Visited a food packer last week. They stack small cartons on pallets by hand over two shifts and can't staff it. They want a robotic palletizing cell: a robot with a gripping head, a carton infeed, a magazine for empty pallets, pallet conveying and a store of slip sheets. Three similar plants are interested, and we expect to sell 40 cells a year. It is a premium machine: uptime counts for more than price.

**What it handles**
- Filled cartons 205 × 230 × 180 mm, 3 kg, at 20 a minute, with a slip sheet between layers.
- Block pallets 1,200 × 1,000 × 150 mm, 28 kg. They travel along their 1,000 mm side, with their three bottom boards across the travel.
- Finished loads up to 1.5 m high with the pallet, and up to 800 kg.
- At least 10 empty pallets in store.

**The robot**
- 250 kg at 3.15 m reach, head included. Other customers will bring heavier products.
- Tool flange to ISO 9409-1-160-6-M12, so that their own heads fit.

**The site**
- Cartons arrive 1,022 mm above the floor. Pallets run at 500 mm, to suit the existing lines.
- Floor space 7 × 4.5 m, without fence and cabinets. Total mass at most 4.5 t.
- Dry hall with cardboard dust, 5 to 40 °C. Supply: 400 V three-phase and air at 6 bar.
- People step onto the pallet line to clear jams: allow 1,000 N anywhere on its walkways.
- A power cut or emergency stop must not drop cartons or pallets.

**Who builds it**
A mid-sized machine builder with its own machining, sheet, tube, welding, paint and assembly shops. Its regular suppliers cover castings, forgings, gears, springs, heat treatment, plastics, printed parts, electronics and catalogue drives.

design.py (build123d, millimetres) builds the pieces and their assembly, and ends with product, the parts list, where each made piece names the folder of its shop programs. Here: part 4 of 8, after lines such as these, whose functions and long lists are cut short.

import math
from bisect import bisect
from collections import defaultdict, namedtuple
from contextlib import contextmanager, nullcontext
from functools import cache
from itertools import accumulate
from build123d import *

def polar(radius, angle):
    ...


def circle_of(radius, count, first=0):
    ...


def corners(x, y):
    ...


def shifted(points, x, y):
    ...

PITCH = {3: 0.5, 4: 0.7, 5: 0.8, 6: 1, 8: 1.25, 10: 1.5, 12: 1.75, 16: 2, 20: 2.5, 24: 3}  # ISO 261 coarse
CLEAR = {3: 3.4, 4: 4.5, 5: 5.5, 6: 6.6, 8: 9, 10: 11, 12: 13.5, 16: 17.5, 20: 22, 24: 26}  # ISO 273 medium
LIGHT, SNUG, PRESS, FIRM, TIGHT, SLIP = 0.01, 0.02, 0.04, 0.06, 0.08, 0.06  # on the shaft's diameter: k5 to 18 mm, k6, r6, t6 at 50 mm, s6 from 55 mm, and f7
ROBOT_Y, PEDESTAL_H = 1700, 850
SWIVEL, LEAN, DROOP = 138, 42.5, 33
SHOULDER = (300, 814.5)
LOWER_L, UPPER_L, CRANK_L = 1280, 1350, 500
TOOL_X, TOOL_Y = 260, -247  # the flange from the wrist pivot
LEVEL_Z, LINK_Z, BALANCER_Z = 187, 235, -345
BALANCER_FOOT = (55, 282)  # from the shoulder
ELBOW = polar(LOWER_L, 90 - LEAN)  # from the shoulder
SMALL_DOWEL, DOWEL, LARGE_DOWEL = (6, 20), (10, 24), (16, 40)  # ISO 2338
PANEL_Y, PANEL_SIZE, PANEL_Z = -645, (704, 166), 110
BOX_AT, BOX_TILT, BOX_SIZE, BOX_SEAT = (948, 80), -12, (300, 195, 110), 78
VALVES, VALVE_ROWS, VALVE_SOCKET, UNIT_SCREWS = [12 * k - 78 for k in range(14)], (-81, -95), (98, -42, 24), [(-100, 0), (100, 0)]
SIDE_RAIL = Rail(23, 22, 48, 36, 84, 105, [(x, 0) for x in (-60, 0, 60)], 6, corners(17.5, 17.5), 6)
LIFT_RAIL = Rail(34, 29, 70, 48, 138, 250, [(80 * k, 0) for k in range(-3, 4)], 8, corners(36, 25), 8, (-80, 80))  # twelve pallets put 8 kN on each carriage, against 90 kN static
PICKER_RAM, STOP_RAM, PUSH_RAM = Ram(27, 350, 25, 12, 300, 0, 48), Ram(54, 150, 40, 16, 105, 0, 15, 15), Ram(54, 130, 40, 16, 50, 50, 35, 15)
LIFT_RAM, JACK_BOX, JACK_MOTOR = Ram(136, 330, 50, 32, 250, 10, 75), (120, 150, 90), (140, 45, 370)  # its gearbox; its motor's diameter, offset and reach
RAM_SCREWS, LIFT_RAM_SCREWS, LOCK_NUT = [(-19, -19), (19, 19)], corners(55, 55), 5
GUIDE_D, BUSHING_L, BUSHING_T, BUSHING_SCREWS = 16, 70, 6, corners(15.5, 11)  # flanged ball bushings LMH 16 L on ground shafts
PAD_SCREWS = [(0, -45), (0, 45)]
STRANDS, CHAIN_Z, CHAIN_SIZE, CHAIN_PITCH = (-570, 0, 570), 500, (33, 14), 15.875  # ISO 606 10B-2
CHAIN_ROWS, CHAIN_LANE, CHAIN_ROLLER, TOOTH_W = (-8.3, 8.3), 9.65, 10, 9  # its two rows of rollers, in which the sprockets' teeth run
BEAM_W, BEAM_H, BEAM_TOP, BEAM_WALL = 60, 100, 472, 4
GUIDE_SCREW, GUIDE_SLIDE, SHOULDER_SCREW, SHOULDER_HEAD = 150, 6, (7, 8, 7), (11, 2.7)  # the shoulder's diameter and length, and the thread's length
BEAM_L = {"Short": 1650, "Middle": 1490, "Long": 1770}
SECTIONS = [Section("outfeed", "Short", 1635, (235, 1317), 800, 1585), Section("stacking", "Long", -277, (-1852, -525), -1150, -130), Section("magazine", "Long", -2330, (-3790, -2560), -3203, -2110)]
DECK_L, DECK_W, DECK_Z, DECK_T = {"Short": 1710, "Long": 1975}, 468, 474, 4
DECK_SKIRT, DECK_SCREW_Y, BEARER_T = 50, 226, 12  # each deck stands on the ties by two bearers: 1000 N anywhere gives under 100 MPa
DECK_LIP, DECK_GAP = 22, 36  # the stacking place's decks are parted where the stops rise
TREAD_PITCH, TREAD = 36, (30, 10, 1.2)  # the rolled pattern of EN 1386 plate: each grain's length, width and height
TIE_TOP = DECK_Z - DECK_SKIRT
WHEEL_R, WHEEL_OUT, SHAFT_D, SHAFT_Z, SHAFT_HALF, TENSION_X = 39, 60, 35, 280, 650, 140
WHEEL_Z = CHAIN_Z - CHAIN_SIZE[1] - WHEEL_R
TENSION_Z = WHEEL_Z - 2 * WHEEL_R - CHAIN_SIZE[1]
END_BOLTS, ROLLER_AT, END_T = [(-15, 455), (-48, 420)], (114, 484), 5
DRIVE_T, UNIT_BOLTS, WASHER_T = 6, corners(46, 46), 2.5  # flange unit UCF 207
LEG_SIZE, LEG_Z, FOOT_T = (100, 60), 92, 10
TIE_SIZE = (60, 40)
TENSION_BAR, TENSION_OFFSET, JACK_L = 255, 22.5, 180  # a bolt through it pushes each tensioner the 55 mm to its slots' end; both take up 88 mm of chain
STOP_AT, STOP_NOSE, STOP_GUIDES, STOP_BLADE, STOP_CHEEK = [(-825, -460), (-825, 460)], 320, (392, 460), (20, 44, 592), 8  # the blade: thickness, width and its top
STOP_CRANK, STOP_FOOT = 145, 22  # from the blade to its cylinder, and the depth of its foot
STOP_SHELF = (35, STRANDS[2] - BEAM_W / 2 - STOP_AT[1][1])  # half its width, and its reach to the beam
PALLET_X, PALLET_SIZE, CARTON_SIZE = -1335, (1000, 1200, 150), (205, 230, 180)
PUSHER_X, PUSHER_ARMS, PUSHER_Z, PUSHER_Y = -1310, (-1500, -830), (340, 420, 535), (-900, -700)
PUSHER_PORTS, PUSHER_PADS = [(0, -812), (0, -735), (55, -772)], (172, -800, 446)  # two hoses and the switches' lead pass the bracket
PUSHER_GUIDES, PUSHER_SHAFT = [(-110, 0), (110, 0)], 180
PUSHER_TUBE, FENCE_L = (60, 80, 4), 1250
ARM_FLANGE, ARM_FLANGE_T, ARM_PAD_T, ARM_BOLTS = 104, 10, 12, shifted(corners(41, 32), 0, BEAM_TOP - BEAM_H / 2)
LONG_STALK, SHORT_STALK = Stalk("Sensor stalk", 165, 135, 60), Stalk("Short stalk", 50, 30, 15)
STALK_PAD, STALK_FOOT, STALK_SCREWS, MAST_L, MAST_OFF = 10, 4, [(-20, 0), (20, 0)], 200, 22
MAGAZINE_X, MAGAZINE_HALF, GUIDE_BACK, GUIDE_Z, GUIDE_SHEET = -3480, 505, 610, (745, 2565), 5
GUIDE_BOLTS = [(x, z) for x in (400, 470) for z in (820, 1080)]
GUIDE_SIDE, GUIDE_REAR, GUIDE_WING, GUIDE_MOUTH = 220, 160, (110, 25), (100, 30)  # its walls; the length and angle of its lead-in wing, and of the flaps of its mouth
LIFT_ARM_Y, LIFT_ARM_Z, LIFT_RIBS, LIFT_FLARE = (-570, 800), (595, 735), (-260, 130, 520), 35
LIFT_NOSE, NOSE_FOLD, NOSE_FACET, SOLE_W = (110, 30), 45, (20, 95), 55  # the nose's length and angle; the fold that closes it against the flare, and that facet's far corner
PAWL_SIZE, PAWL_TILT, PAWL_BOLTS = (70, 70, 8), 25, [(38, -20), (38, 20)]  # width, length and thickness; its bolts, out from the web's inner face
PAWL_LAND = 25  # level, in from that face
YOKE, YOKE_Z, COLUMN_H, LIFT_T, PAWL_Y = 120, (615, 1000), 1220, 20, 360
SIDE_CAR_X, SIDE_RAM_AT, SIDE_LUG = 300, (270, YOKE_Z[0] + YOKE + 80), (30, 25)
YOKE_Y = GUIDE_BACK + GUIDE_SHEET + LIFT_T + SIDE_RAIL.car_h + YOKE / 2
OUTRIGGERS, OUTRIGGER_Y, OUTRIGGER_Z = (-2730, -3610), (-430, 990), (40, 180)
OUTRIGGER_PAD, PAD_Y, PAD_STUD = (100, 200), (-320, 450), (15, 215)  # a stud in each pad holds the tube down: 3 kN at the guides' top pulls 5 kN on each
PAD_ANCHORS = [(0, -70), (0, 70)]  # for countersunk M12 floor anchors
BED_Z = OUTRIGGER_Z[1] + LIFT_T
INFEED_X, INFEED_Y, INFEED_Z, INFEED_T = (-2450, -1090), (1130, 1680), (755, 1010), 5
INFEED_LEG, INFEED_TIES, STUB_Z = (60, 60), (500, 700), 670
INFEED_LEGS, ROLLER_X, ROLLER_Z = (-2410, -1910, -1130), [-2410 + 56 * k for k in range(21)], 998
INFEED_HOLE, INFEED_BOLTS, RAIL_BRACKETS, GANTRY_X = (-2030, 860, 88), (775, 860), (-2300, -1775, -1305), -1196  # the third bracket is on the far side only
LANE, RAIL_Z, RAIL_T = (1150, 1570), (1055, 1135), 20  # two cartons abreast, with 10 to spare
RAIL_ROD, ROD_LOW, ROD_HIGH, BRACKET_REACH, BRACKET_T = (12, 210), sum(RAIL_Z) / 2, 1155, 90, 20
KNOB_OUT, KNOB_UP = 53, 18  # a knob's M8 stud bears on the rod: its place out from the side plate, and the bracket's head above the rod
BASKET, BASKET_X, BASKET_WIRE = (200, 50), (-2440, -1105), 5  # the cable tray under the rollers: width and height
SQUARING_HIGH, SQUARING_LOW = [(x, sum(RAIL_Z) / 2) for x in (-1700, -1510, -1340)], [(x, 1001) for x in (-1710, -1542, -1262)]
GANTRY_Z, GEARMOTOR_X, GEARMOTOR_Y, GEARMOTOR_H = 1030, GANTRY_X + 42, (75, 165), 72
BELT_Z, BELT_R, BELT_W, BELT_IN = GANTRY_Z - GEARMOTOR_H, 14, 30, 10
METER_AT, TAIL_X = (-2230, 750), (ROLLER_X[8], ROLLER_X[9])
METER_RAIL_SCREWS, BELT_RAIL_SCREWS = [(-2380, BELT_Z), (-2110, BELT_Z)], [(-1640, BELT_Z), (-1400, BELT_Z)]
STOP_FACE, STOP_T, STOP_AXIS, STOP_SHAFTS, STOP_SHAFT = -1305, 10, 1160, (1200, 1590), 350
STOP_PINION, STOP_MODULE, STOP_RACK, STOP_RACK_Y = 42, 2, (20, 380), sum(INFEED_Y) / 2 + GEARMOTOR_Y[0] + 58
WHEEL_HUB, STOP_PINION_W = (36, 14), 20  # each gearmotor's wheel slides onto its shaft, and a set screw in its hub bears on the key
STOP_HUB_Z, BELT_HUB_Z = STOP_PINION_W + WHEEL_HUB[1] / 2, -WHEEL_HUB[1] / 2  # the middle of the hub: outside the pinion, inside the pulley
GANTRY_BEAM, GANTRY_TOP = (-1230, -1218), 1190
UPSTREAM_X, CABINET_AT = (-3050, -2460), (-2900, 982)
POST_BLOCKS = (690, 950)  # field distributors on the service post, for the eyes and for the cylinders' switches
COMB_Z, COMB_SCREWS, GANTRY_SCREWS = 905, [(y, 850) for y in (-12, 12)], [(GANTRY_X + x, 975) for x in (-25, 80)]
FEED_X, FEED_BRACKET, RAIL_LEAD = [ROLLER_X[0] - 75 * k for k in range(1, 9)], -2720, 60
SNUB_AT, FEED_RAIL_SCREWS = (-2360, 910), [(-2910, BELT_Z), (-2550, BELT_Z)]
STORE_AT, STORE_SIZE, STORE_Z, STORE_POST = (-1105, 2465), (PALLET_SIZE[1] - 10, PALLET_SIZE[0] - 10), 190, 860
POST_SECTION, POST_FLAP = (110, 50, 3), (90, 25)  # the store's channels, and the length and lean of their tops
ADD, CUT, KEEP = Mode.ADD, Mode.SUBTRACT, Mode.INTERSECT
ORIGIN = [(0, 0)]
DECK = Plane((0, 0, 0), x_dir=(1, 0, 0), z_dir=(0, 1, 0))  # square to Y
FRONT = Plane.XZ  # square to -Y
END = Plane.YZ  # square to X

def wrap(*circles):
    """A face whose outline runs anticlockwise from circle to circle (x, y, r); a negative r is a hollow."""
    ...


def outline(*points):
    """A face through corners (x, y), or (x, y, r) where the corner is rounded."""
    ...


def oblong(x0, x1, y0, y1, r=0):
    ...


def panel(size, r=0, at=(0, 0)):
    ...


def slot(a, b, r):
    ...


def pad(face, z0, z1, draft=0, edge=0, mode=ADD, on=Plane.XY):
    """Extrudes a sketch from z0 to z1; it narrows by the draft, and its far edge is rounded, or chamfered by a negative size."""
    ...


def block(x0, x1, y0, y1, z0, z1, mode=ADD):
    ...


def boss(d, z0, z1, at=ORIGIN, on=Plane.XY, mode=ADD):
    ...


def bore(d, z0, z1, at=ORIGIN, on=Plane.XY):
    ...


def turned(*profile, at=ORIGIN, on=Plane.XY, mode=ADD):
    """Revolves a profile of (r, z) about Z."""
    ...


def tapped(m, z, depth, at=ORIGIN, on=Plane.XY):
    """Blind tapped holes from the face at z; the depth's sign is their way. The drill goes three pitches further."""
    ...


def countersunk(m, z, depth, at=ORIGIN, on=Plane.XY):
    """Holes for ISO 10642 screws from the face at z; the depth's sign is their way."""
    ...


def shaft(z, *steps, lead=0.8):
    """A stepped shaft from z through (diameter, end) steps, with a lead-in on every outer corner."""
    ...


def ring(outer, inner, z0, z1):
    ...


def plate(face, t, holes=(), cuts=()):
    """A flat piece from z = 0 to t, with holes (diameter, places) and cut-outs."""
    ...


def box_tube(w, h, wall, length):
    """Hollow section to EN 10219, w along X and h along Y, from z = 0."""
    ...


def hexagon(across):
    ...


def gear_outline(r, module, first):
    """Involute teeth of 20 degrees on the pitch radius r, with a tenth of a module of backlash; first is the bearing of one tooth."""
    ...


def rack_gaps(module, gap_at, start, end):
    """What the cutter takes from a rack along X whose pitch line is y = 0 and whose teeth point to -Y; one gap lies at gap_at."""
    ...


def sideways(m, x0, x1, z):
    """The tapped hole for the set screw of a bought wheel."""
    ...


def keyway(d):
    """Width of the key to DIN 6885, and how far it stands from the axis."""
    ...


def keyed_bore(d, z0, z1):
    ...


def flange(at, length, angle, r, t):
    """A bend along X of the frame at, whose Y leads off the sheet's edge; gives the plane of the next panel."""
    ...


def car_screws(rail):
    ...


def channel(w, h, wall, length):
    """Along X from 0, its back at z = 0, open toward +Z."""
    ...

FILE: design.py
def conveyor_beam(kind):
    """It lies on its back here; in the line it is open below."""
    length = BEAM_L[kind]
    with BuildPart() as part:
        add(channel(BEAM_W, BEAM_H, BEAM_WALL, length))
        bore(CLEAR[8], -BEAM_W, BEAM_W, [(x, BEAM_TOP - z) for out, z in END_BOLTS for x in (-out, length + out)], FRONT)
        bore(4, 0, BEAM_WALL, [(GUIDE_SCREW, 0)])
        bore(5, 0, BEAM_WALL, guide_slots(kind))
    return part.part


def guide_slots(kind):
    return [(GUIDE_SCREW + k * (BEAM_L[kind] - 2 * GUIDE_SCREW) // 3, 0) for k in (1, 2, 3)]


def guide_channel(kind):
    with BuildPart() as part:
        add(channel(44, 18, 2, BEAM_L[kind]))
        bore(CLEAR[4], 0, 2, [(GUIDE_SCREW, 0)])
        bore(CLEAR[5], 0, 2, guide_slots(kind))
    return part.part


def guide_steps():
    """A slot's way for the shoulder and its recess for the head, each with its floor."""
    return [((d + 2 * GUIDE_SLIDE, d + 1), floor) for d, floor in ((SHOULDER_SCREW[0], 0), (SHOULDER_HEAD[0], SHOULDER_SCREW[1] - 0.2))]


def make_shoulder_screw():
    """z = 0 is its shoulder's face."""
    (d, length, thread), (head, high) = SHOULDER_SCREW, SHOULDER_HEAD
    with BuildPart() as part:
        shaft(-thread, (5, 0), (d, length), (head, length + high), lead=0)
        block(-head, head, -0.6, 0.6, length + high / 2, length + high, CUT)
    return part.part


def chain_guide(kind):
    height = CHAIN_Z - CHAIN_SIZE[1] - BEAM_TOP - 2
    with BuildPart() as part:
        block(0, BEAM_L[kind], -19.5, 19.5, 0, height)
        countersunk(4, height, -height, [(GUIDE_SCREW, 0)])
        for size, floor in guide_steps():
            for at in guide_slots(kind):
                pad(panel(size, 3, at), floor, height, mode=CUT)
    return part.part


def chain(kind):
    """From the beam's downstream end: over both end wheels, and round the drive between two tensioners.
    Its three rows of link plates are drawn as bands, with their waists and rollers on the carrying run only"""
    (width, height), length = CHAIN_SIZE, BEAM_L[kind]
    section = SECTIONS[kind == "Long"]
    middle = section.drive - (section.end - BEAM_L[section.kind] + length)

    def path(out):
        r = WHEEL_R + out
        return wrap((WHEEL_OUT, WHEEL_Z, r), (-length - WHEEL_OUT, WHEEL_Z, r), (middle - TENSION_X, TENSION_Z, out - WHEEL_R - height), (middle, SHAFT_Z, r), (middle + TENSION_X, TENSION_Z, out - WHEEL_R - height))

    roller = plate(hexagon(CHAIN_ROLLER), width - 2)
    pins = [-k * CHAIN_PITCH for k in range(-1, int(length / CHAIN_PITCH) + 2)]
    waists = [(x + along * CHAIN_PITCH, CHAIN_Z + up) for x in pins[:0:-1] for along, up in ((0.1, 0.5), (0.5, -2.5), (0.9, 0.5))]
    with BuildPart() as part:
        add(plate(path(height), width, cuts=[path(0), outline(*waists, (pins[0], CHAIN_Z + 5), (pins[-1], CHAIN_Z + 5))]))
        for row in CHAIN_ROWS:
            block(-length - 200, 200, 0, CHAIN_Z + 5, (width - CHAIN_LANE) / 2 + row, (width + CHAIN_LANE) / 2 + row, CUT)
        with Locations(*[(x, CHAIN_Z - height / 2, 1) for x in pins]):
            add(roller)
    return part.part


def deck_screws(kind):
    section = next(s for s in SECTIONS if s.kind == kind)
    return [(x - section.deck, s * DECK_SCREW_Y) for x in ties_of(section) for s in (-1, 1)]


def ties_of(section):
    return (section.deck - DECK_L[section.kind] + 420, section.deck - 420)


def tread_plate(length):
    """From its downstream end. It comes sheared to size; the grains lie crosswise in turn."""
    (long, wide, high), rows, count = TREAD, int(DECK_W / TREAD_PITCH), int(length / TREAD_PITCH)
    foot, ridge = [(long / 2, 0, 0), (0, wide / 2, 0), (-long / 2, 0, 0), (0, -wide / 2, 0)], (0, 0, high)
    slopes = [Face(Wire.make_polygon([a, b, ridge])) for a, b in zip(foot, foot[1:] + foot[:1])]
    grains = [Pos(TREAD_PITCH * (i - (count - 1) / 2) - length / 2, TREAD_PITCH * (k - (rows - 1) / 2), DECK_T) * Rot(0, 0, 45 + 90 * ((i + k) % 2)) for i in range(count) for k in range(rows)]
    with BuildPart() as sheet:
        block(-length, 0, -DECK_W / 2, DECK_W / 2, 0, DECK_T)
    *sides, top = sheet.faces().sort_by(Axis.Z)
    between = Face(top.outer_wire(), [at * Wire.make_polygon(foot) for at in grains])
    return Solid(Shell([*sides, between, *[at * slope for at in grains for slope in slopes]]))


def deck_plates(section):
    """Each plate of a deck, with its downstream end."""
    if section.name == "stacking":
        return [("Front", section.deck), ("Rear", STOP_AT[0][0] - DECK_GAP / 2)]
    return [(section.kind, section.deck)]


def make_front_tread_plate():
    return tread_plate(SECTIONS[1].deck - STOP_AT[0][0] - DECK_GAP / 2)


def make_rear_tread_plate():
    return tread_plate(STOP_AT[0][0] - DECK_GAP / 2 - SECTIONS[1].deck + DECK_L["Long"])


def bearer(kind):
    """From the deck's downstream end, standing on z = 0; the screws come up through the ties"""
    with BuildPart() as part:
        block(3 * DECK_T - DECK_L[kind], -3 * DECK_T, -BEARER_T / 2, BEARER_T / 2, 0, DECK_SKIRT)
        tapped(6, 0, 18, [(x, 0) for x, _ in deck_screws(kind)[::2]])
    return part.part


def make_deck_lip():
    return plate(panel((DECK_T, DECK_W)), DECK_LIP)


def make_short_beam():
    return conveyor_beam("Short")


def make_short_guide_channel():
    return guide_channel("Short")


def make_short_chain_guide():
    return chain_guide("Short")


def make_short_chain():
    return chain("Short")


def make_short_tread_plate():
    return tread_plate(DECK_L["Short"])


def make_short_bearer():
    return bearer("Short")


def make_middle_beam():
    return conveyor_beam("Middle")


def make_middle_guide_channel():
    return guide_channel("Middle")


def make_middle_chain_guide():
    return chain_guide("Middle")


def make_middle_chain():
    return chain("Middle")


def make_long_beam():
    return conveyor_beam("Long")


def make_long_guide_channel():
    return guide_channel("Long")


def make_long_chain_guide():
    return chain_guide("Long")


def make_long_chain():
    return chain("Long")


def make_long_tread_plate():
    return tread_plate(DECK_L["Long"])


def make_long_bearer():
    return bearer("Long")


def make_end_plate():
    """From the beam's end: it carries the end wheel and the transfer roller."""
    face = outline((-62, 408, 5), (WHEEL_OUT + 16, 420, 16), (ROLLER_AT[0] + 14, ROLLER_AT[1] - 6, 8), (ROLLER_AT[0] + 8, ROLLER_AT[1] + 12, 8), (WHEEL_OUT, 470, 20), (-62, 470, 5))
    return plate(face, END_T, [(CLEAR[8], END_BOLTS), (8.4, [ROLLER_AT])], [slot((WHEEL_OUT - 20, WHEEL_Z), (WHEEL_OUT, WHEEL_Z), CLEAR[12] / 2)])


def make_beam_spacer():
    """The end plates' bolts clamp the beam's walls against it"""
    half = BEAM_W / 2 - BEAM_WALL
    return ring(14, 9, -half, half)


def make_weld_nut():
    return plate(hexagon(19), 10, [(12, ORIGIN)])


def chain_wheel(hub, bore_d):
    """Two rows of 18 teeth, which run between the chain's link plates; their flanks are drawn straight"""
    half, teeth = CHAIN_SIZE[0] / 2, outline(*[polar(r, 20 * k + a) for k in range(18) for r, a in ((WHEEL_R + 1, -7), (WHEEL_R + 11, -1.5), (WHEEL_R + 11, 1.5), (WHEEL_R + 1, 7))])
    with BuildPart() as part:
        boss(hub, -BEAM_W / 2, BEAM_W / 2)
        boss(2 * WHEEL_R - 0.1, -half, half)
        for row in CHAIN_ROWS:
            pad(teeth, row - TOOTH_W / 2, row + TOOTH_W / 2)
        bore(bore_d, -BEAM_W, BEAM_W)
    return part.part


def make_idler_wheel():
    return chain_wheel(24, 12.2)


def keyed(d, z0, z1):
    """A bore with its key to DIN 6885 in place."""
    bore(d, z0, z1)
    block(d / 2 - 4.9, d / 2 + 1, -5, 5, z0, z1)


def make_drive_sprocket():
    with BuildPart() as part:
        add(chain_wheel(58, SHAFT_D))
        boss(120, -22, 22, mode=KEEP)
        keyed(SHAFT_D, -22, 22)
    return part.part


def make_transfer_roller():
    with BuildPart() as part:
        shaft(-BEAM_W / 2 - END_T, (8, -BEAM_W / 2), (12, -28), (22, 28), (12, BEAM_W / 2), (8, BEAM_W / 2 + END_T), lead=0)
    return part.part


def make_drive_plate():
    face = outline((-265, 425, 4), (-265, 290, 8), (-200, 215, 8), (200, 215, 8), (265, 290, 8), (265, 425, 4))
    return plate(face, DRIVE_T, [(50, [(0, SHAFT_Z)]), (CLEAR[12], shifted(UNIT_BOLTS, 0, SHAFT_Z)), (14, [(-205, 288), (205, 288)])], [slot((s * 85, TENSION_Z), (s * 215, TENSION_Z), 6.5) for s in (-1, 1)])


def make_tension_bar():
    return plate(panel((BEAM_W, 30)), 10, [(10, [(TENSION_OFFSET, 0)])])


def make_drive_shaft():
    with BuildPart() as part:
        boss(SHAFT_D, -SHAFT_HALF, SHAFT_HALF, on=END)
        block(-SHAFT_HALF, SHAFT_HALF, -5, 5, SHAFT_D / 2 - 5, SHAFT_D, CUT)
    return part.part


def make_flange_unit():
    with BuildPart() as part:
        pad(panel((117, 117), 12), 0, 14)
        turned((0, 14), (48, 14), (44.5, 30), (42, 32), (0, 32))
        turned((0, 42), (4.5, 42), (4.5, 52), (2.5, 52), (2.5, 60), (0, 60), at=[(0, -22)], on=DECK)  # its grease nipple
        bore(50.1, 0, 32)
        bore(64.1, 10, 26)
        bore(CLEAR[12], 0, 14, UNIT_BOLTS)
    return part.part


def make_flange_unit_ring():
    with BuildPart() as part:
        shaft(2, (50, 10.05), (64, 25.95), (50, 42), lead=0)
        bore(SHAFT_D, 0, 42)
    return part.part


def make_conveyor_gearmotor():
    """Its flange lies on z = 0; the motor points along +X."""
    with BuildPart() as part:
        add(plate(panel((120, 120), 10), 12, [(CLEAR[12], UNIT_BOLTS)]))
        boss(96, 12, 40)
        pad(oblong(-62, 70, -62, 85, 12), 40, 150)
        turned((0, 70), (48, 70), (48, 95), (72, 100), (72, 280), (62, 290), (0, 290), at=[(42, 95)], on=END)
        bore(52.1, 0, 150)
        bore(90.1, 80, 110)
        bore(22, 12, 150, UNIT_BOLTS[1:3])
    return part.part


def make_gearmotor_hub():
    with BuildPart() as part:
        shaft(4, (52, 80.05), (90, 109.95), (52, 150), lead=0.3)
        keyed(SHAFT_D, 4, 150)
    return part.part


def make_conveyor_leg():
    return box_tube(*LEG_SIZE, 4, BEAM_TOP - BEAM_H - LEG_Z)


def spindle(leg):
    with BuildPart() as part:
        pad(panel((leg[0] - 8, leg[1] - 8), 4), LEG_Z, LEG_Z + 25)
        pad(panel(leg, 8), LEG_Z - 4, LEG_Z)
        pad(hexagon(30), LEG_Z - 20, LEG_Z - 4)
        boss(20 + PRESS, 1, LEG_Z - 20)
        pad(panel((62, 62), 6), FOOT_T, FOOT_T + 9)
    return part.part


def make_levelling_spindle():
    return spindle(LEG_SIZE)

def make_infeed_spindle():
    return spindle(INFEED_LEG)


def make_foot():
    lobes = [c for k in range(4) for c in ((*polar(112, 45 + 90 * k), 22), (*polar(200, 90 + 90 * k), -120))]
    return plate(wrap(*lobes), FOOT_T, [(14, circle_of(110, 4, 45)), (20, ORIGIN)])


def make_conveyor_tie():
    length = STRANDS[2] - BEAM_W
    with BuildPart() as part:
        add(box_tube(*TIE_SIZE, 4, length))
        bore(CLEAR[6], -TIE_SIZE[1] / 2, TIE_SIZE[1] / 2, [(0, -length / 2 + s * DECK_SCREW_Y) for s in (-1, 1)], DECK)
    return part.part


def make_leg_brace():
    first, last = SECTIONS[2].legs
    return box_tube(60, 100, 4, last - first - LEG_SIZE[0])


def make_stop_shelf():
    half, reach = STOP_SHELF
    return plate(oblong(-half, half, -half, reach), 10, [(22, ORIGIN), (CLEAR[6], RAM_SCREWS)])


def make_stop_cheek():
    """X leads from the blade to the beam, under the deck's bearer; the other way it reaches to the cylinder's shelf."""
    (half, reach), top, step, tail = STOP_SHELF, STOP_GUIDES[1] + 10, TIE_TOP - 4, -STOP_CRANK - STOP_SHELF[1]
    return plate(outline((tail, STOP_NOSE - 10), (-60, STOP_NOSE - 10, 20), (reach, BEAM_TOP - BEAM_H), (reach, step), (half + 5, step, 4), (half + 5, top), (-half, top),
                         (-half, STOP_GUIDES[0], 20), (tail, STOP_NOSE + 10, 4)), STOP_CHEEK)


def make_stop_guide():
    """The corners of its slot are relieved for the blade's edges."""
    (t, width, _), half = STOP_BLADE, STOP_SHELF[0]
    return plate(panel((2 * half, 2 * half)), 10, [(10, corners(t / 2, width / 2))], [panel((t + 1.2, width + 1.2))])


def make_stop_blade():
    """The rod is screwed into its foot at the origin; X leads to the beam, Y up."""
    t, width, top = STOP_BLADE
    near, far, top = STOP_CRANK - width / 2, STOP_CRANK + width / 2, top - STOP_NOSE + STOP_RAM.reach + LOCK_NUT
    with BuildPart() as part:
        pad(outline((-16, -STOP_FOOT, 4), (45, -STOP_FOOT, 20), (far, 40, 10), (far, top - 26, 6), (far - 12, top, 4), (near, top, 4), (near, 65, 12), (45, 0, 12), (-16, 0, 4)), -t / 2, t / 2)
        tapped(10, 0, -13, on=DECK)
    return part.part


def mitred_tube(length, start):
    """A length of the pusher's frame; its short side lies at -X. The start is square, or mitred like the end."""
    half = PUSHER_TUBE[0] / 2
    with BuildPart() as part:
        add(box_tube(*PUSHER_TUBE, length))
        pad(outline((-half - 1, (2 * half + 1) * start), (half + 1, -start), (half + 1, length + 1), (-half - 1, length - 2 * half - 1)), -PUSHER_TUBE[1], PUSHER_TUBE[1], mode=KEEP, on=FRONT)
    return part.part


def make_pusher_arm():
    return mitred_tube(STRANDS[0] - BEAM_W / 2 - ARM_PAD_T - ARM_FLANGE_T - PUSHER_Y[0], False)


def make_arm_pad():
    return plate(oblong(-ARM_FLANGE / 2, ARM_FLANGE / 2, BEAM_TOP - BEAM_H, BEAM_TOP), ARM_PAD_T, [(8, ARM_BOLTS)])


def make_arm_flange():
    return plate(oblong(-ARM_FLANGE / 2, ARM_FLANGE / 2, PUSHER_Z[0] - 6, BEAM_TOP, 5), ARM_FLANGE_T, [(CLEAR[8], ARM_BOLTS)])


def make_pusher_beam():
    return mitred_tube(PUSHER_ARMS[1] - PUSHER_ARMS[0] + PUSHER_TUBE[0], True)


def make_pusher_bracket():
    """A base with an upright for the cylinder, about the pusher's middle."""
    t, r, height = 6, 8, PUSHER_Z[2] - PUSHER_Z[1]
    with BuildPart() as part:
        add(plate(oblong(-170, 170, PUSHER_Y[0] + 6, PUSHER_Y[1] - r), t, [(16, PUSHER_PORTS)]))
        upright = flange(Pos(-170, PUSHER_Y[1] - r), 340, 90, r, t)
        pad(oblong(0, 340, 0, height + 32 - r - t), 0, t, on=upright)
        bore(22, 0, t, [(170, height - r - t)], upright)
        bore(CLEAR[6], 0, t, shifted(RAM_SCREWS, 170, height - r - t), upright)
        for xy in shifted(PUSHER_GUIDES, 170, height - r - t):
            bore(GUIDE_D + 2, 0, t, [xy], upright)
            bore(4, 0, t, shifted(BUSHING_SCREWS, *xy), upright)
    return part.part


def make_pusher_cover():
    """Its top, with a chamfered front and two cheeks; z = 0 is the inside of the top."""
    t, width, depth = 2, 340, PUSHER_Y[1] - PUSHER_Y[0]
    with BuildPart() as part:
        pad(oblong(0, width, 0, depth - 8), 0, t)
        slope = flange(Pos(0, depth - 8), width, -45, t, t)
        pad(oblong(0, width, 0, 28), 0, t, on=slope)
        pad(oblong(0, width, 0, 118), 0, t, on=flange(slope.location * Pos(0, 28), width, -45, t, t))
        for at, flip in ((Rot(0, 0, 90), 1), (Pos(width, depth - 14) * Rot(0, 0, -90), -1)):
            cheek_at = flange(at, depth - 14, -90, t, t)
            far = [(0, 0), (depth - 14, 0), (depth - 14, 6), (depth + 12, 24), (depth + 12, 138), (0, 138)]
            holes = shifted([(y, x) for x, y in PAD_SCREWS], PUSHER_Y[1] + 16 - PUSHER_PADS[1], PUSHER_Z[2] + 32 - t - PUSHER_PADS[2])
            far, holes = ([(x if flip > 0 else depth - 14 - x, y) for x, y in points] for points in (far, holes))
            pad(outline(*far), 0, t, on=cheek_at)
            bore(CLEAR[6], 0, t, holes, cheek_at)
    return part.part


def make_pusher_bar():
    with BuildPart() as part:
        add(plate(panel((720, 60)), 10, [(10, ORIGIN)]))
        countersunk(8, 10, -10, PUSHER_GUIDES)
    return part.part


def make_side_fence():
    return box_tube(40, 40, 3, FENCE_L)


def make_fence_cap():
    with BuildPart() as part:
        pad(panel((40, 40), 6), 0, 4)
        pad(panel((34, 34), 3), -12, 0)
    return part.part


def make_fence_nose():
    """It leads an incoming pallet onto the fence"""
    return plate(outline((0, -20), (0, 20), (-150, 20, 3), (-150, 12, 3)), 10)


def make_fence_post():
    return box_tube(40, 40, 3, 120)


def make_stalk_pad():
    return plate(panel((60, 25)), STALK_PAD, [(6, STALK_SCREWS)])


def make_stalk_foot():
    """Its slots set the eye along the line."""
    return plate(panel((76, 24), 3), STALK_FOOT, cuts=[slot((x - 7, y), (x + 7, y), CLEAR[6] / 2) for x, y in STALK_SCREWS])


def make_sensor_stalk():
    with BuildPart() as part:
        boss(12, 0, LONG_STALK.length)
    return part.part


def make_short_stalk():
    with BuildPart() as part:
        boss(12, 0, SHORT_STALK.length)
    return part.part


def make_sensor_mast():
    with BuildPart() as part:
        boss(12, 0, MAST_L)
    return part.part


def make_cross_clamp():
    """The stalk runs along Z, the mast along Y."""
    with BuildPart() as part:
        block(-14, MAST_OFF + 14, -12, 12, -12, 12)
        bore(12, -12, 12)
        bore(12, -12, 12, [(MAST_OFF, 0)], DECK)
    return part.part


def mast_head(width, height, depth):
    with BuildPart() as part:
        pad(panel((width, depth), 2), -10, height)
        bore(12, -10, 10)
    return part.part


def make_reflector():
    return mast_head(52, 56, 16)


def make_photo_eye():
    return mast_head(20, 60, 32)


def make_diffuse_eye():
    return mast_head(20, 60, 32)


# ---------------------------------------------------------------- pallet magazine
def lift_arm():
    """The right-hand arm: X runs along it from its nose, Y up, and +Z lies outside. The nose's top is folded over to meet the flare, and that mitre is welded."""
    t, length, height, (reach, angle) = GUIDE_SHEET, LIFT_ARM_Y[1] - LIFT_ARM_Y[0], LIFT_ARM_Z[1] - LIFT_ARM_Z[0], LIFT_NOSE
    with BuildPart() as part:
        pad(oblong(0, length, 0, height), 0, t)
        top = flange(Pos(0, height), length, LIFT_FLARE, t, t)
        pad(outline((0, 0), (length, 0), (length - 110, 84, 8), (50, 84)), 0, t, on=top)
        nose = flange(Rot(0, 0, 90), height - 6, angle, t, t)
        pad(outline((0, 0), (height, 0), (height, reach), (0, reach, 8)), 0, t, on=nose)
        facet = flange(nose.location * Pos(height, reach) * Rot(0, 0, -90), reach, NOSE_FOLD, t, t)
        pad(outline((0, 0), (reach, 0), (reach + NOSE_FACET[0], NOSE_FACET[1])), 0, t, on=facet)
    return part.part


def make_right_lift_arm():
    return lift_arm()


def make_left_lift_arm():
    with BuildPart() as part:
        mirror(lift_arm(), Plane.YZ)
    return part.part


def make_arm_sole():
    """The arm's bottom flange: X leads out from the web's outer face, Y along it from the nose's bend; the other hand is the same plate turned over."""
    length, slant = LIFT_ARM_Y[1] - LIFT_ARM_Y[0], math.tan(math.radians(LIFT_NOSE[1]))
    bolts = [p for y in (-PAWL_Y, PAWL_Y) for p in shifted(PAWL_BOLTS, -GUIDE_SHEET, y - LIFT_ARM_Y[0])]
    return plate(outline((0, 0), (SOLE_W, -SOLE_W / slant, 2), (SOLE_W, length, 6), (0, length)), GUIDE_SHEET, [(CLEAR[8], bolts)])


def make_arm_rib():
    """X leads out from the arm's web, Y up."""
    height = LIFT_ARM_Z[1] - LIFT_ARM_Z[0]
    knee = height + GUIDE_SHEET * math.tan(math.radians(LIFT_FLARE / 2))
    out, up = polar(76, 90 - LIFT_FLARE)
    return plate(outline((0, GUIDE_SHEET), (52, GUIDE_SHEET), (out + 8, knee + up - 8, 3), (out, knee + up), (0, knee, GUIDE_SHEET + 1)), 6)


def make_pawl():
    """Its root lies under the arm's sole, below z = 0, and its blade hangs in along -X. When its side slides in it reaches under the second pallet's deck.
    The blade leads the deck's edge onto the level land, so that the stack's weight doesn't push the sides open when the air is vented."""
    width, length, t = PAWL_SIZE
    with BuildPart() as part:
        pad(oblong(-PAWL_LAND, SOLE_W + GUIDE_SHEET, -width / 2, width / 2), -t, 0)
        blade = flange(Pos(-PAWL_LAND, -width / 2, -t) * Rot(0, 0, 90), width, -PAWL_TILT, 10, t)
        pad(outline((0, 0), (width, 0), (width, length, 10), (0, length, 10)), 0, t, on=blade)
        bore(8, -t, 0, PAWL_BOLTS)
    return part.part


def tall_guide():
    """The right-hand corner guide: its side wall lies in X (toward the back) and Y (up), with +Z outside.
    Wing, side and rear wall each end in a flap; the first two meet in a welded mitre, and a corner piece closes the mouth between the others."""
    t, height, side, (wing, spread), (flap, flare) = GUIDE_SHEET, GUIDE_Z[1] - GUIDE_Z[0], GUIDE_SIDE, GUIDE_WING, GUIDE_MOUTH
    mitre = flap * math.sin(math.radians(flare)) * math.tan(math.radians(spread / 2))
    with BuildPart() as part:
        add(plate(oblong(-side, -t, 0, height), t, cuts=[slot((-85, height - 95), (-85, height - 55), 26), slot((-120, 75), (-60, 75), 18)]))
        lead = flange(Pos(-side, 0) * Rot(0, 0, 90), height - 6, spread, t, t)
        pad(outline((0, 0), (height, 0), (height, wing), (70, wing)), 0, t, on=lead)
        back = flange(Pos(-t, height - 6) * Rot(0, 0, -90), height - 6, -90, t, t)
        pad(oblong(-6, height - 6, 0, GUIDE_REAR), 0, t, on=back)
        for at, width, top in ((lead.location * Pos(height, wing) * Rot(0, 0, -90), wing, [(wing - mitre, flap), (0, flap, 5)]),
                               (Pos(-side, height), side - t, [(side - t, flap), (mitre, flap)]),
                               (back.location * Pos(-6, 0) * Rot(0, 0, 90), GUIDE_REAR, [(GUIDE_REAR, flap, 5), (0, flap)])):
            pad(outline((0, 0), (width, 0), *top), 0, t, on=flange(at, width, flare, t, t))
        bore(CLEAR[8], 0, t, [(z - GUIDE_Z[0], x - MAGAZINE_HALF) for x, z in GUIDE_BOLTS], END)
    return part.part


def mouth_edge():
    """Where the inner face of a guide's flap begins and ends: how far out from its wall, and how high above it."""
    (flap, flare), r = GUIDE_MOUTH, 2 * GUIDE_SHEET
    up, out = polar(1, flare)
    return [(r * (1 - up) + s * out, r * out + s * up) for s in (0, flap)]


def corner_seat():
    """The plane between the edges of the side and the rear flap, in the right-hand guide's frame."""
    low, high = (Vector((out - GUIDE_SHEET) / 2, GUIDE_Z[1] - GUIDE_Z[0] + up, (out - GUIDE_SHEET) / 2) for out, up in mouth_edge())
    across = Vector(1, 0, -1)
    return Plane(low, across, across.cross(high - low)), (high - low).length


def make_guide_corner():
    low, high = ((out + GUIDE_SHEET) / math.sqrt(2) for out, _ in mouth_edge())
    rise = corner_seat()[1]
    return plate(outline((-low, 0), (low, 0), (high, rise), (-high, rise)), GUIDE_SHEET)


def make_right_guide():
    return tall_guide()


def make_left_guide():
    with BuildPart() as part:
        mirror(tall_guide(), Plane.YZ)
    return part.part


def make_yoke_tube():
    """The rails' screws go in through the holes in its back."""
    holes = [(0, MAGAZINE_HALF + s * (SIDE_CAR_X + SIDE_RAIL.travel / 2 + x)) for s in (-1, 1) for x, _ in SIDE_RAIL.holes]
    with BuildPart() as part:
        add(box_tube(YOKE, YOKE, 10, 2 * MAGAZINE_HALF))
        bore(10, YOKE / 2 - 10, YOKE / 2, [(0, MAGAZINE_HALF)], FRONT)
        bore(CLEAR[6], -YOKE / 2, 10 - YOKE / 2, holes, END)
        bore(14, YOKE / 2 - 10, YOKE / 2, holes, END)
    return part.part


def side_screws():
    return [p for z in YOKE_Z for p in shifted(SIDE_RAIL.car_holes, SIDE_CAR_X, z + YOKE / 2)]


def lug_screws():
    return [(SIDE_RAM_AT[0] + STOP_RAM.reach + LOCK_NUT + k * SIDE_LUG[0] / 4, SIDE_RAM_AT[1]) for k in (1, 3)]


def make_side_plate():
    """X leads out from the magazine's middle, Y up; the other hand is the same plate turned over."""
    return plate(oblong(SIDE_CAR_X - 30, MAGAZINE_HALF + GUIDE_SHEET, YOKE_Z[0], YOKE_Z[1] + YOKE), LIFT_T, [(CLEAR[6], side_screws() + lug_screws()), (8, GUIDE_BOLTS)])


def make_side_lug():
    """The cylinder's rod is screwed in at the origin, along Z; the side plate lies at -X."""
    (width, height), reach = SIDE_LUG, SIDE_RAIL.car_h + YOKE / 2
    with BuildPart() as part:
        block(-reach, 16, -height / 2, height / 2, 0, width)
        tapped(10, 0, 13)
        tapped(6, -reach, 16, [(0, k * width / 4) for k in (1, 3)], END)
    return part.part


def lift_screws():
    return [(x - across, along) for x in (-100, 100) for along, across in car_screws(LIFT_RAIL)]


def make_lift_plate():
    """Its origin lies between the two yoke tubes."""
    half = (YOKE_Z[1] + YOKE - YOKE_Z[0]) / 2 - 15
    return plate(panel((320, 2 * half), 8), LIFT_T, [(CLEAR[8], lift_screws())])


def lift_middle():
    return (YOKE_Z[0] + YOKE_Z[1] + YOKE) / 2


def make_magazine_column():
    middle = lift_middle() - LIFT_RAM.out + LIFT_RAIL.travel / 2 - BED_Z
    with BuildPart() as part:
        add(channel(300, 100, 10, COLUMN_H))
        bore(CLEAR[8], 0, 10, [(middle + x, y) for x, _ in LIFT_RAIL.holes for y in (-100, 100)])
    return part.part


def make_outrigger():
    """From its rear end."""
    height = OUTRIGGER_Z[1] - OUTRIGGER_Z[0]
    with BuildPart() as part:
        add(box_tube(120, height, 5, OUTRIGGER_Y[1] - OUTRIGGER_Y[0]))
        bore(CLEAR[16], -height / 2, height / 2, [(0, OUTRIGGER_Y[1] - y) for y in PAD_Y], FRONT)
    return part.part


def make_pad_stud():
    with BuildPart() as part:
        shaft(PAD_STUD[0], (16, PAD_STUD[1]))
    return part.part


def make_outrigger_pad():
    t = OUTRIGGER_Z[0]
    with BuildPart() as part:
        pad(panel(OUTRIGGER_PAD), 0, t)
        bore(16, 0, t)
        countersunk(12, t, -t, PAD_ANCHORS)
    return part.part


def make_magazine_bed():
    left, right, back = OUTRIGGERS[1] - 50 - MAGAZINE_X, OUTRIGGERS[0] + 50 - MAGAZINE_X, OUTRIGGER_Y[1] - 10
    face = outline((left, 640, 8), (right, 640, 8), (right, 920, 8), (300, 920, 20), (200, back, 20), (left, back, 8))
    return plate(face, LIFT_T, [(CLEAR[12], shifted(LIFT_RAM_SCREWS, 0, YOKE_Y))])


# ---------------------------------------------------------------- case infeed and sheet store
def infeed_bolts(legs):
    return [(x, z) for z in INFEED_BOLTS for x in legs]


def bracket_screws(brackets):
    return [(x, z) for x in brackets for z in (930, 965)]


def rail_screws(brackets):
    return [(x, ROD_LOW) for x in brackets]


def rail_slots(screws):
    """They set a belt's pressure on its rollers."""
    return [slot((x, z - 2), (x, z + 2), CLEAR[6] / 2) for x, z in screws]


def infeed_pulleys():
    return [SNUB_AT, *[(x, BELT_Z) for x in TAIL_X]]


def make_infeed_side():
    holes = [(8.4, [(x, ROLLER_Z) for x in ROLLER_X]), (CLEAR[10], infeed_bolts(INFEED_LEGS)), (2 * INFEED_HOLE[2], [INFEED_HOLE[:2]]), (5, bracket_screws(RAIL_BRACKETS) + SQUARING_LOW),
             (8, infeed_pulleys()), (CLEAR[8], GANTRY_SCREWS)]
    return plate(oblong(*INFEED_X, *INFEED_Z, 6), INFEED_T, holes, rail_slots(METER_RAIL_SCREWS + BELT_RAIL_SCREWS))


def make_infeed_apron():
    return plate(oblong(-1640, -1256, 690, 790, 5), 4, [(9, [(x, 722) for x in range(-1590, -1300, 95)])])


def infeed_post(low):
    """From the height low to the side plate's bolts."""
    wide, deep = INFEED_LEG
    with BuildPart() as part:
        add(box_tube(wide, deep, 4, INFEED_BOLTS[1] + 20 - low))
        bore(CLEAR[10], deep / 2 - 4, deep / 2, [(0, z - low) for z in INFEED_BOLTS], FRONT)
        if low == LEG_Z:
            bore(6, -wide / 2, wide / 2, shifted(COMB_SCREWS, 0, -low), END)
    return part.part


def make_infeed_leg():
    return infeed_post(LEG_Z)


def make_feed_stub():
    """It stands on the tie of the feed's third leg"""
    return infeed_post(STUB_Z)


def make_cable_basket():
    """Welded wire mesh, 50 x 100, from z = 0; its wires are drawn square"""
    (width, height), (start, end), d = BASKET, BASKET_X, BASKET_WIRE
    with BuildPart() as part:
        for y, z in [(y, d) for y in (-50, 0, 50)] + [(s * (width / 2 - 1.5 * d), z) for s in (-1, 1) for z in (height / 2, height - d)]:
            block(start, end, y - d / 2, y + d / 2, z, z + d)
        hoop = outline((-width / 2, 0), (width / 2, 0), (width / 2, height), (width / 2 - d, height), (width / 2 - d, d), (d - width / 2, d), (d - width / 2, height), (-width / 2, height))
        for x in (*range(INFEED_LEGS[0], INFEED_LEGS[2] - 50, 100), INFEED_LEGS[2]):
            pad(hoop, x - d / 2, x + d / 2, on=END)
    return part.part


def infeed_inside():
    return INFEED_Y[1] - INFEED_Y[0] - 2 * INFEED_T


def make_infeed_tie():
    return box_tube(40, 60, 3, infeed_inside() - 2 * INFEED_LEG[1])


def make_infeed_rail():
    return box_tube(40, 70, 3, INFEED_LEGS[1] - INFEED_LEGS[0] - INFEED_LEG[0])


def make_infeed_roller():
    """It has end play between the side plates, and its axle ends inside them, clear of the rails' brackets."""
    half = infeed_inside() / 2 - 0.7
    end = half + INFEED_T - 0.3
    with BuildPart() as part:
        shaft(-end, (8, -half), (14, 3 - half), (48, half - 3), (14, half), (8, end), lead=0)
    return part.part


def rail_bracket(rod_z):
    """X leads out from the side plate, Y up. The knob on its head clamps the rod."""
    out, top = BRACKET_REACH, rod_z + KNOB_UP
    with BuildPart() as part:
        pad(outline((0, 900), (24, 900, 10), (out, 975, 130), (out, top, 14), (22, top, 6), (22, 1040, 40), (0, 1005)), -BRACKET_T / 2, BRACKET_T / 2)
        bore(RAIL_ROD[0], 0, out, [(rod_z, 0)], END)
        bore(8, rod_z, top, [(KNOB_OUT, 0)], DECK)
        bore(CLEAR[5], 0, out, [(z, 0) for _, z in bracket_screws([0])], END)
        bore(10, 20, out, [(z, 0) for _, z in bracket_screws([0])], END)
    return part.part


def knob_thread(rod_z):
    return [{"male": False, "d": 8, "pitch": PITCH[8], "from": [KNOB_OUT, rod_z + KNOB_UP, 0], "to": [KNOB_OUT, rod_z + RAIL_ROD[0] / 2, 0]}]


def make_tall_bracket():
    return rail_bracket(ROD_HIGH)


def make_clamp_knob():
    """The bracket's head is z = 0; a gap under the hub lets the stud press on the rod."""
    with BuildPart() as part:
        boss(8, RAIL_ROD[0] / 2 - KNOB_UP, 2)
        pad(hexagon(17), 2, 8)
        pad(wrap(*[c for k in range(4) for c in ((*polar(17, 90 * k), 6), (*polar(19, 45 + 90 * k), -6))]), 8, 20)
    return part.part


def make_rail_rod():
    """Its M6 end lies below z = 0."""
    with BuildPart() as part:
        shaft(-15, (6, 0), RAIL_ROD, lead=0.5)
    return part.part


def make_rail_holder():
    """z = 0 lies on the back of the rail."""
    return plate(oblong(-25, 25, ROD_LOW - 15, ROD_HIGH + 20), RAIL_T, [(CLEAR[6], [(0, ROD_LOW)]), (6, [(0, ROD_HIGH)])])


def make_rail_bracket():
    return rail_bracket(ROD_LOW)


def make_case_rail():
    """z = 0 faces the lane; the other hand is the same rail turned over."""
    start, end = UPSTREAM_X[0], INFEED_X[1] - 160
    with BuildPart() as part:
        pad(outline((start, RAIL_T), (start + RAIL_T * math.tan(math.radians(RAIL_LEAD)), 0), (end, 0), (end, RAIL_T)), -RAIL_Z[0], -RAIL_Z[1], on=FRONT)
        bore(6, 0, RAIL_T, rail_screws((FEED_BRACKET, *RAIL_BRACKETS)) + SQUARING_HIGH)
    return part.part


def make_squaring_plate():
    return plate(oblong(-1750, -1235, 992, 1128, 4), 4, [(CLEAR[6], SQUARING_HIGH), (CLEAR[5], SQUARING_LOW)])


def make_gantry_cheek():
    """It lies inside the side plate."""
    low = GANTRY_SCREWS[0][1] - 20
    face = outline((-50, low, 6), (102, low, 6), (102, 1042, 6), (-22, 1042, 12), (-22, GANTRY_TOP + 6, 6), (-50, GANTRY_TOP + 6, 6))
    return plate(face, INFEED_T, [(8, shifted(GANTRY_SCREWS, -GANTRY_X, 0))])


def make_gantry_bar():
    return plate(panel((120, infeed_inside() - 2 * INFEED_T)), 8, [(CLEAR[6], [(x, y) for x in (-45, 45) for y in GEARMOTOR_Y])])


def stop_guides():
    return [(y, STOP_AXIS) for y in STOP_SHAFTS]


def make_gantry_beam():
    """Drawn in y and z of the cell."""
    holes = [(GUIDE_D + 2, stop_guides()), (STOP_RACK[0] + 4, [(STOP_RACK_Y, STOP_AXIS)]), (4, [p for xy in stop_guides() for p in shifted(BUSHING_SCREWS, *xy)])]
    return plate(oblong(INFEED_Y[0] + 2 * INFEED_T, INFEED_Y[1] - 2 * INFEED_T, 2 * STOP_AXIS - GANTRY_TOP, GANTRY_TOP), GANTRY_BEAM[1] - GANTRY_BEAM[0], holes)


def small_gearmotor(d, length):
    """A gearmotor on its foot at z = 0; the motor points along -Y, the output along +Y."""
    with BuildPart() as part:
        add(plate(panel((110, 60), 4), 8, [(6, [(-45, 0), (45, 0)])]))
        pad(panel((72, 84), 8), 8, 112)
        turned((0, 42), (32, 42), (32, 60), (d / 2, 64), (d / 2, length - 6), (d / 2 - 6, length), (d / 2 - 16, length), (d / 2 - 18, length - 4), (0, length - 4), at=[(0, GEARMOTOR_H)], on=FRONT)
        bore(16 + SLIP, -42, 0, [(0, GEARMOTOR_H)], FRONT)
    return part.part


def gearmotor_shaft(length):
    width, reach = keyway(16)
    with BuildPart() as part:
        shaft(-41.95, (16 - SNUG, length), lead=0.5)
        block(0, reach, -width / 2, width / 2, 5, length - 3)
    return part.part


def make_stop_gearmotor():
    return small_gearmotor(124, 200)


def make_roller_gearmotor():
    return small_gearmotor(112, 190)


def make_stop_motor_shaft():
    return gearmotor_shaft(40)


def make_roller_motor_shaft():
    return gearmotor_shaft(54)


def make_case_stop():
    """Drawn in y and z of the cell; its ear reaches over the far rail."""
    near, far, low, ear = LANE[0] + 6, LANE[1] - 6, ROLLER_Z + 30, STOP_SHAFTS[1] + 20
    with BuildPart() as part:
        pad(outline((near, low, 5), (far, low, 5), (far, STOP_AXIS - 20, 5), (ear, STOP_AXIS - 20, 5), (ear, STOP_AXIS + 20, 5), (near, STOP_AXIS + 20, 5)), 0, STOP_T)
        countersunk(8, 0, STOP_T, [*stop_guides(), (STOP_RACK_Y, STOP_AXIS)])
    return part.part


def make_stop_rack():
    """A round rack along Z, its teeth toward -Y."""
    d, length = STOP_RACK
    with BuildPart() as part:
        shaft(0, (d - SLIP, length))
        pad(rack_gaps(STOP_MODULE, GEARMOTOR_X - STOP_FACE - STOP_T, 30, length - 4), -d, d, mode=CUT, on=Plane((0, STOP_MODULE - d / 2, 0), (0, 0, 1), (-1, 0, 0)))
        bore(8, 0, 20)
    return part.part


def make_rack_bush():
    return ring(STOP_RACK[0] + 4, STOP_RACK[0] + 0.1, 0, GANTRY_BEAM[1] - GANTRY_BEAM[0])


def wheel_hub(z):
    """A hub about z, with the tapped hole for its set screw over the keyway."""
    d, length = WHEEL_HUB
    boss(d, z - length / 2, z + length / 2)
    bore(4, 0, d / 2, [(0, z)], END)


def hub_thread(z):
    return sideways(4, WHEEL_HUB[0] / 2, keyway(16)[1], z)


def make_stop_pinion():
    with BuildPart() as part:
        pad(gear_outline(STOP_PINION, STOP_MODULE, -90), 0, STOP_PINION_W)
        wheel_hub(STOP_HUB_Z)
        keyed_bore(16, 0, STOP_PINION_W + WHEEL_HUB[1])
    return part.part


def make_belt_pulley():
    with BuildPart() as part:
        shaft(0, (2 * BELT_R + 12, 1.8), (2 * BELT_R, BELT_W + 2.2), (2 * BELT_R + 12, BELT_W + 4), lead=0.3)
        wheel_hub(BELT_HUB_Z)
        keyed_bore(16, -WHEEL_HUB[1], BELT_W + 4)
    return part.part


def make_tail_pulley():
    with BuildPart() as part:
        shaft(-INFEED_T, (8, 0), (16, BELT_IN - 2), (2 * BELT_R + 3, BELT_IN - 0.2), (2 * BELT_R, BELT_IN + BELT_W + 0.2), (2 * BELT_R + 3, BELT_IN + BELT_W + 2), lead=0.3)
    return part.part


def flat_belt(*pulleys):
    """Round pulleys (x, z), anticlockwise; (x, z, -1) bears on its back. Its upper run drives the rollers from below"""
    path = lambda out: wrap(*[(x, z, out - BELT_R - 2 if back else BELT_R + out) for x, z, *back in pulleys])
    return plate(path(2), BELT_W, cuts=[path(0)])


def make_roller_belt():
    return flat_belt((TAIL_X[1], BELT_Z), (GEARMOTOR_X, BELT_Z))


def make_meter_belt():
    return flat_belt((FEED_X[-1], BELT_Z), (*SNUB_AT, -1), (METER_AT[0], METER_AT[1] + 8 + GEARMOTOR_H), (TAIL_X[0], BELT_Z))


def belt_rail(start, end, places):
    """It holds a belt against its rollers"""
    with BuildPart() as part:
        block(start, end, BELT_Z + BELT_R - 25, BELT_Z + BELT_R, 0, BELT_IN + BELT_W)
        tapped(6, 0, 24, places)
        bore(8, 0, BELT_IN + BELT_W, [(x, 965) for x in (FEED_BRACKET, *RAIL_BRACKETS) if start < x < end])  # room for the tips of the brackets' screws
    return part.part


def make_belt_rail():
    return belt_rail(TAIL_X[1] + 25, ROLLER_X[-1] + 30, BELT_RAIL_SCREWS)


def make_meter_rail():
    return belt_rail(INFEED_X[0] + 10, TAIL_X[0] - 25, METER_RAIL_SCREWS)


def make_feed_rail():
    return belt_rail(FEED_X[-1] + 25, UPSTREAM_X[1] - 5, FEED_RAIL_SCREWS)


def comb_screws():
    return [(s * (infeed_inside() - INFEED_LEG[1]) / 2 + y, z - COMB_Z) for s in (-1, 1) for y, z in COMB_SCREWS]


def make_case_comb():
    """It guards the roller drive."""
    return plate(panel((infeed_inside() - 2 * INFEED_T - 2, 150)), 5, [(CLEAR[6], comb_screws())], [slot((x, -20), (x, 50), 9) for x in range(-236, -40, 36)] + [oblong(-32, 300, -40, 90, 10)])


def make_valve_shelf():
    with BuildPart() as part:
        add(plate(oblong(-250, 250, -130, 50), 3, [(CLEAR[6], UNIT_SCREWS)]))
        pad(oblong(0, 500, 0, 110), 0, 3, on=flange(Pos(-250, 50), 500, 90, 3, 3))
    return part.part


def make_feed_side():
    holes = [(8.4, [(x, ROLLER_Z) for x in FEED_X]), (CLEAR[10], infeed_bolts(feed_legs())), (5, bracket_screws([FEED_BRACKET])), (8, [(FEED_X[-1], BELT_Z)])]
    return plate(oblong(*UPSTREAM_X, *INFEED_Z, 6), INFEED_T, holes, rail_slots(FEED_RAIL_SCREWS))


def feed_legs():
    return (UPSTREAM_X[0] + 110, UPSTREAM_X[1] - 160)

def make_service_post():
    with BuildPart() as part:
        add(box_tube(200, 100, 6, 1080))
        bore(6, 94, 100, [p for z in POST_BLOCKS for p in shifted(PAD_SCREWS, 0, z - 10)], END)
    return part.part


def make_post_plate():
    return plate(panel((280, 160), 10), 10, [(14, corners(120, 60))])


def make_store_table():
    return plate(panel(STORE_SIZE), 6)


def make_store_leg():
    return box_tube(*LEG_SIZE, 4, STORE_Z - 6 - LEG_Z)


def make_store_post():
    """A channel along X; z = 0 faces the stack."""
    return channel(*POST_SECTION, STORE_POST + 40)


def make_post_flap():
    (width, _, t), length = POST_SECTION, POST_FLAP[0]
    return plate(outline((0, -width / 2), (length, -width / 2, 10), (length, width / 2, 10), (0, width / 2)), t)


# ---------------------------------------------------------------- what the cell handles
def make_pallet():
    length, width, height = PALLET_SIZE
    with BuildPart() as part:
        for x in (-1, 0, 1):
            block(x * (length - 120) / 2 - 60, x * (length - 120) / 2 + 60, -width / 2, width / 2, 0, 20)
            for y in (-1, 0, 1):
                block(x * (length - 120) / 2 - 60, x * (length - 120) / 2 + 60, y * (width - 160) / 2 - 80, y * (width - 160) / 2 + 80, 20, height - 38)
            block(x * (length - 120) / 2 - 60, x * (length - 120) / 2 + 60, -width / 2, width / 2, height - 38, height - 19)
        for k in range(-3, 4):
            block(-length / 2, length / 2, k * (width - 138) / 6 - 69, k * (width - 138) / 6 + 69, height - 19, height)
    return part.part


def make_carton():
    with BuildPart() as part:
        pad(panel(CARTON_SIZE[:2], 2), 0, CARTON_SIZE[2])
        block(-1, 1, -CARTON_SIZE[1], CARTON_SIZE[1], CARTON_SIZE[2] - 2, CARTON_SIZE[2], CUT)
    return part.part


def make_sheet_stack():
    return plate(panel((STORE_SIZE[0] - 10, STORE_SIZE[1] - 10), 4), 115)


# ---------------------------------------------------------------- putting it together
X, Y, Z = Vector(1, 0, 0), Vector(0, 1, 0), Vector(0, 0, 1)
FLIP, ALONG_X = Rot(180, 0, 0), Rot(0, 90, 0)
places, bodies, steps = defaultdict(list), defaultdict(list, ground=[]), [[]]
joins, joints, loops, couples, drives, springs, cables, anchored = [], [], [], [], [], [], [], []
switches = {}  # for each cylinder's moving body, where the leads leave its switches


def point(at, *p):
    return [round(v, 3) for v in (at * Pos(*p or (0, 0, 0))).position]


def heading(at, way):
    return [round(v, 6) for v in (at * Pos(Vector(way).normalized())).position - at.position]


def put(piece, at, body="ground", **joined):
    """Places one more copy of a piece, with its joins, and gives its name."""
    places[piece].append(at)
    copy = f"{piece}-{len(places[piece])}"
    bodies[body].append(copy)
    for kind, others in joined.items():
        joins.extend([copy, other, kind] for other in ([others] if isinstance(others, str) else others))
    return copy


def bring(copies, at, way, travel, *further):
    """Further moves lead on outward, for what comes in round a corner."""
    route = {"path": [[round(c * move.length, 3) for c in heading(at, move)] for move in (way * travel, *further)]} if further else {"from": heading(at, way), "travel": travel}
    steps[-1].append({"put": copies, **route})


def fit(piece, at, body="ground", way=Z, travel=150, **joined):
    """Places a copy and brings it in along a way of its own frame."""
    copy = put(piece, at, body, **joined)
    bring([copy], at, way, travel)
    return copy


def fit_all(piece, at, points, z, body="ground", way=Z, travel=150, **joined):
    copies = [put(piece, at * Pos(x, y, z), body, **joined) for x, y in points]
    bring(copies, at, way, travel)
    return copies


def screws(m, length, at, points, z, body="ground", kind="Screw", deep=0):
    """Screws whose heads bear on the plane z of that frame."""
    return fit_all(f"{kind} M{m}x{length}", at, points, z, body, Z, length + deep + 5)


def dowels(piece, size, at, points, z, body, pressed_in):
    """Half of each stands above the plane z of that frame."""
    fit_all(piece, at, points, z - size[1] / 2, body, Z, size[1], press=pressed_in)


def locating_pins(at, points, z, body, pressed_in):
    """A large dowel and a diamond pin, so that their distance may differ from that of the holes that they enter."""
    (x0, y0), (x1, y1) = points
    dowels("Large dowel", LARGE_DOWEL, at, points[:1], z, body, pressed_in)
    dowels("Diamond pin", LARGE_DOWEL, at * Pos(x1, y1) * Rot(0, 0, math.degrees(math.atan2(y1 - y0, x1 - x0))), ORIGIN, z, body, pressed_in)


@contextmanager
def group(name, at, way, travel, *further):
    """What is fitted inside is built aside, and then comes in as one."""
    steps.append([])
    yield
    inner = steps.pop()
    steps[-1].append({"group": name, "steps": inner})
    bring(["@" + name], at, way, travel, *further)


def joint(name, kind, on, moves, at, axis=Z, span=None, **more):
    joints.append({"name": name, "type": kind, "on": on, "moves": moves, "at": point(at), "axis": heading(at, axis), **({"range": span} if span else {}), **more})


def drive(name, fixed, moving, rated, peak, speed, brake=False):
    drives.append({"joint": name, "by": [fixed, moving], "rated": rated, "peak": peak, "speed": speed, "brake": brake})


def geared(follows, driver, ratio, follower_copy, driver_copy):
    couples.append({"follows": follows, "drive": driver, "ratio": ratio, "between": [follower_copy, driver_copy], "unit": True})


def racked(follows, driver, radius, pinion, rack):
    """The radius's sign is the way that the pinion turns."""
    couples.append({"follows": follows, "drive": driver, "ratio": math.degrees(1 / radius), "between": [pinion, rack]})


def lay(body, at, *points):
    """Stations of a cable on one body: (x, y, z) in that frame, with a direction after it where it is held."""
    return [(body, Vector(point(at, *p[:3])), Vector(heading(at, p[3])) if len(p) > 3 else None) for p in points]


def cable(d, finish, *stretches):
    stations, through = sum(stretches, []), []
    for (_, before, _), (body, here, way), (_, after, _) in zip(stations[:1] + stations, stations, stations[1:] + stations[-1:]):
        if way is None:
            way = sum((leg.normalized() for leg in (here - before, after - here) if leg.length), Vector())
        through.append([body, point(Pos(here)), heading(Pos(), way)])
    cables.append({"d": d, "finish": finish, "through": through})


def copies_of(piece, shape):
    return [at * shape for at in places[piece]]


BASE = Pos(0, ROBOT_Y, PEDESTAL_H)
TURRET = BASE * Rot(0, 0, 90 + SWIVEL)  # Z up, X forward
FRAME = TURRET * Rot(90, 0, 0)  # the arm's plane
AT_SHOULDER = FRAME * Pos(*SHOULDER)
AT_ELBOW = AT_SHOULDER * Pos(*ELBOW)
LOWER = AT_SHOULDER * Rot(0, 0, 90 - LEAN)
CRANK = AT_SHOULDER * Rot(0, 0, 180 - DROOP)
UPPER = AT_ELBOW * Rot(0, 0, -DROOP)
WRIST = AT_ELBOW * Pos(*polar(UPPER_L, -DROOP))
TOOL = Pos(*(WRIST * Pos(TOOL_X, TOOL_Y)).position)  # the flange's face; the head stands square to the line
BALANCER = AT_ELBOW * Pos(0, 0, BALANCER_Z) * Rot(0, 0, math.degrees(math.atan2(BALANCER_FOOT[1] - ELBOW[1], BALANCER_FOOT[0] - ELBOW[0])))
PANEL = BASE * Pos(0, PANEL_Y, PANEL_Z) * FRONT.location
JUNCTION = UPPER * Pos(*BOX_AT, -BOX_SEAT) * Rot(0, 0, BOX_TILT) * Rot(0, 180, 0)
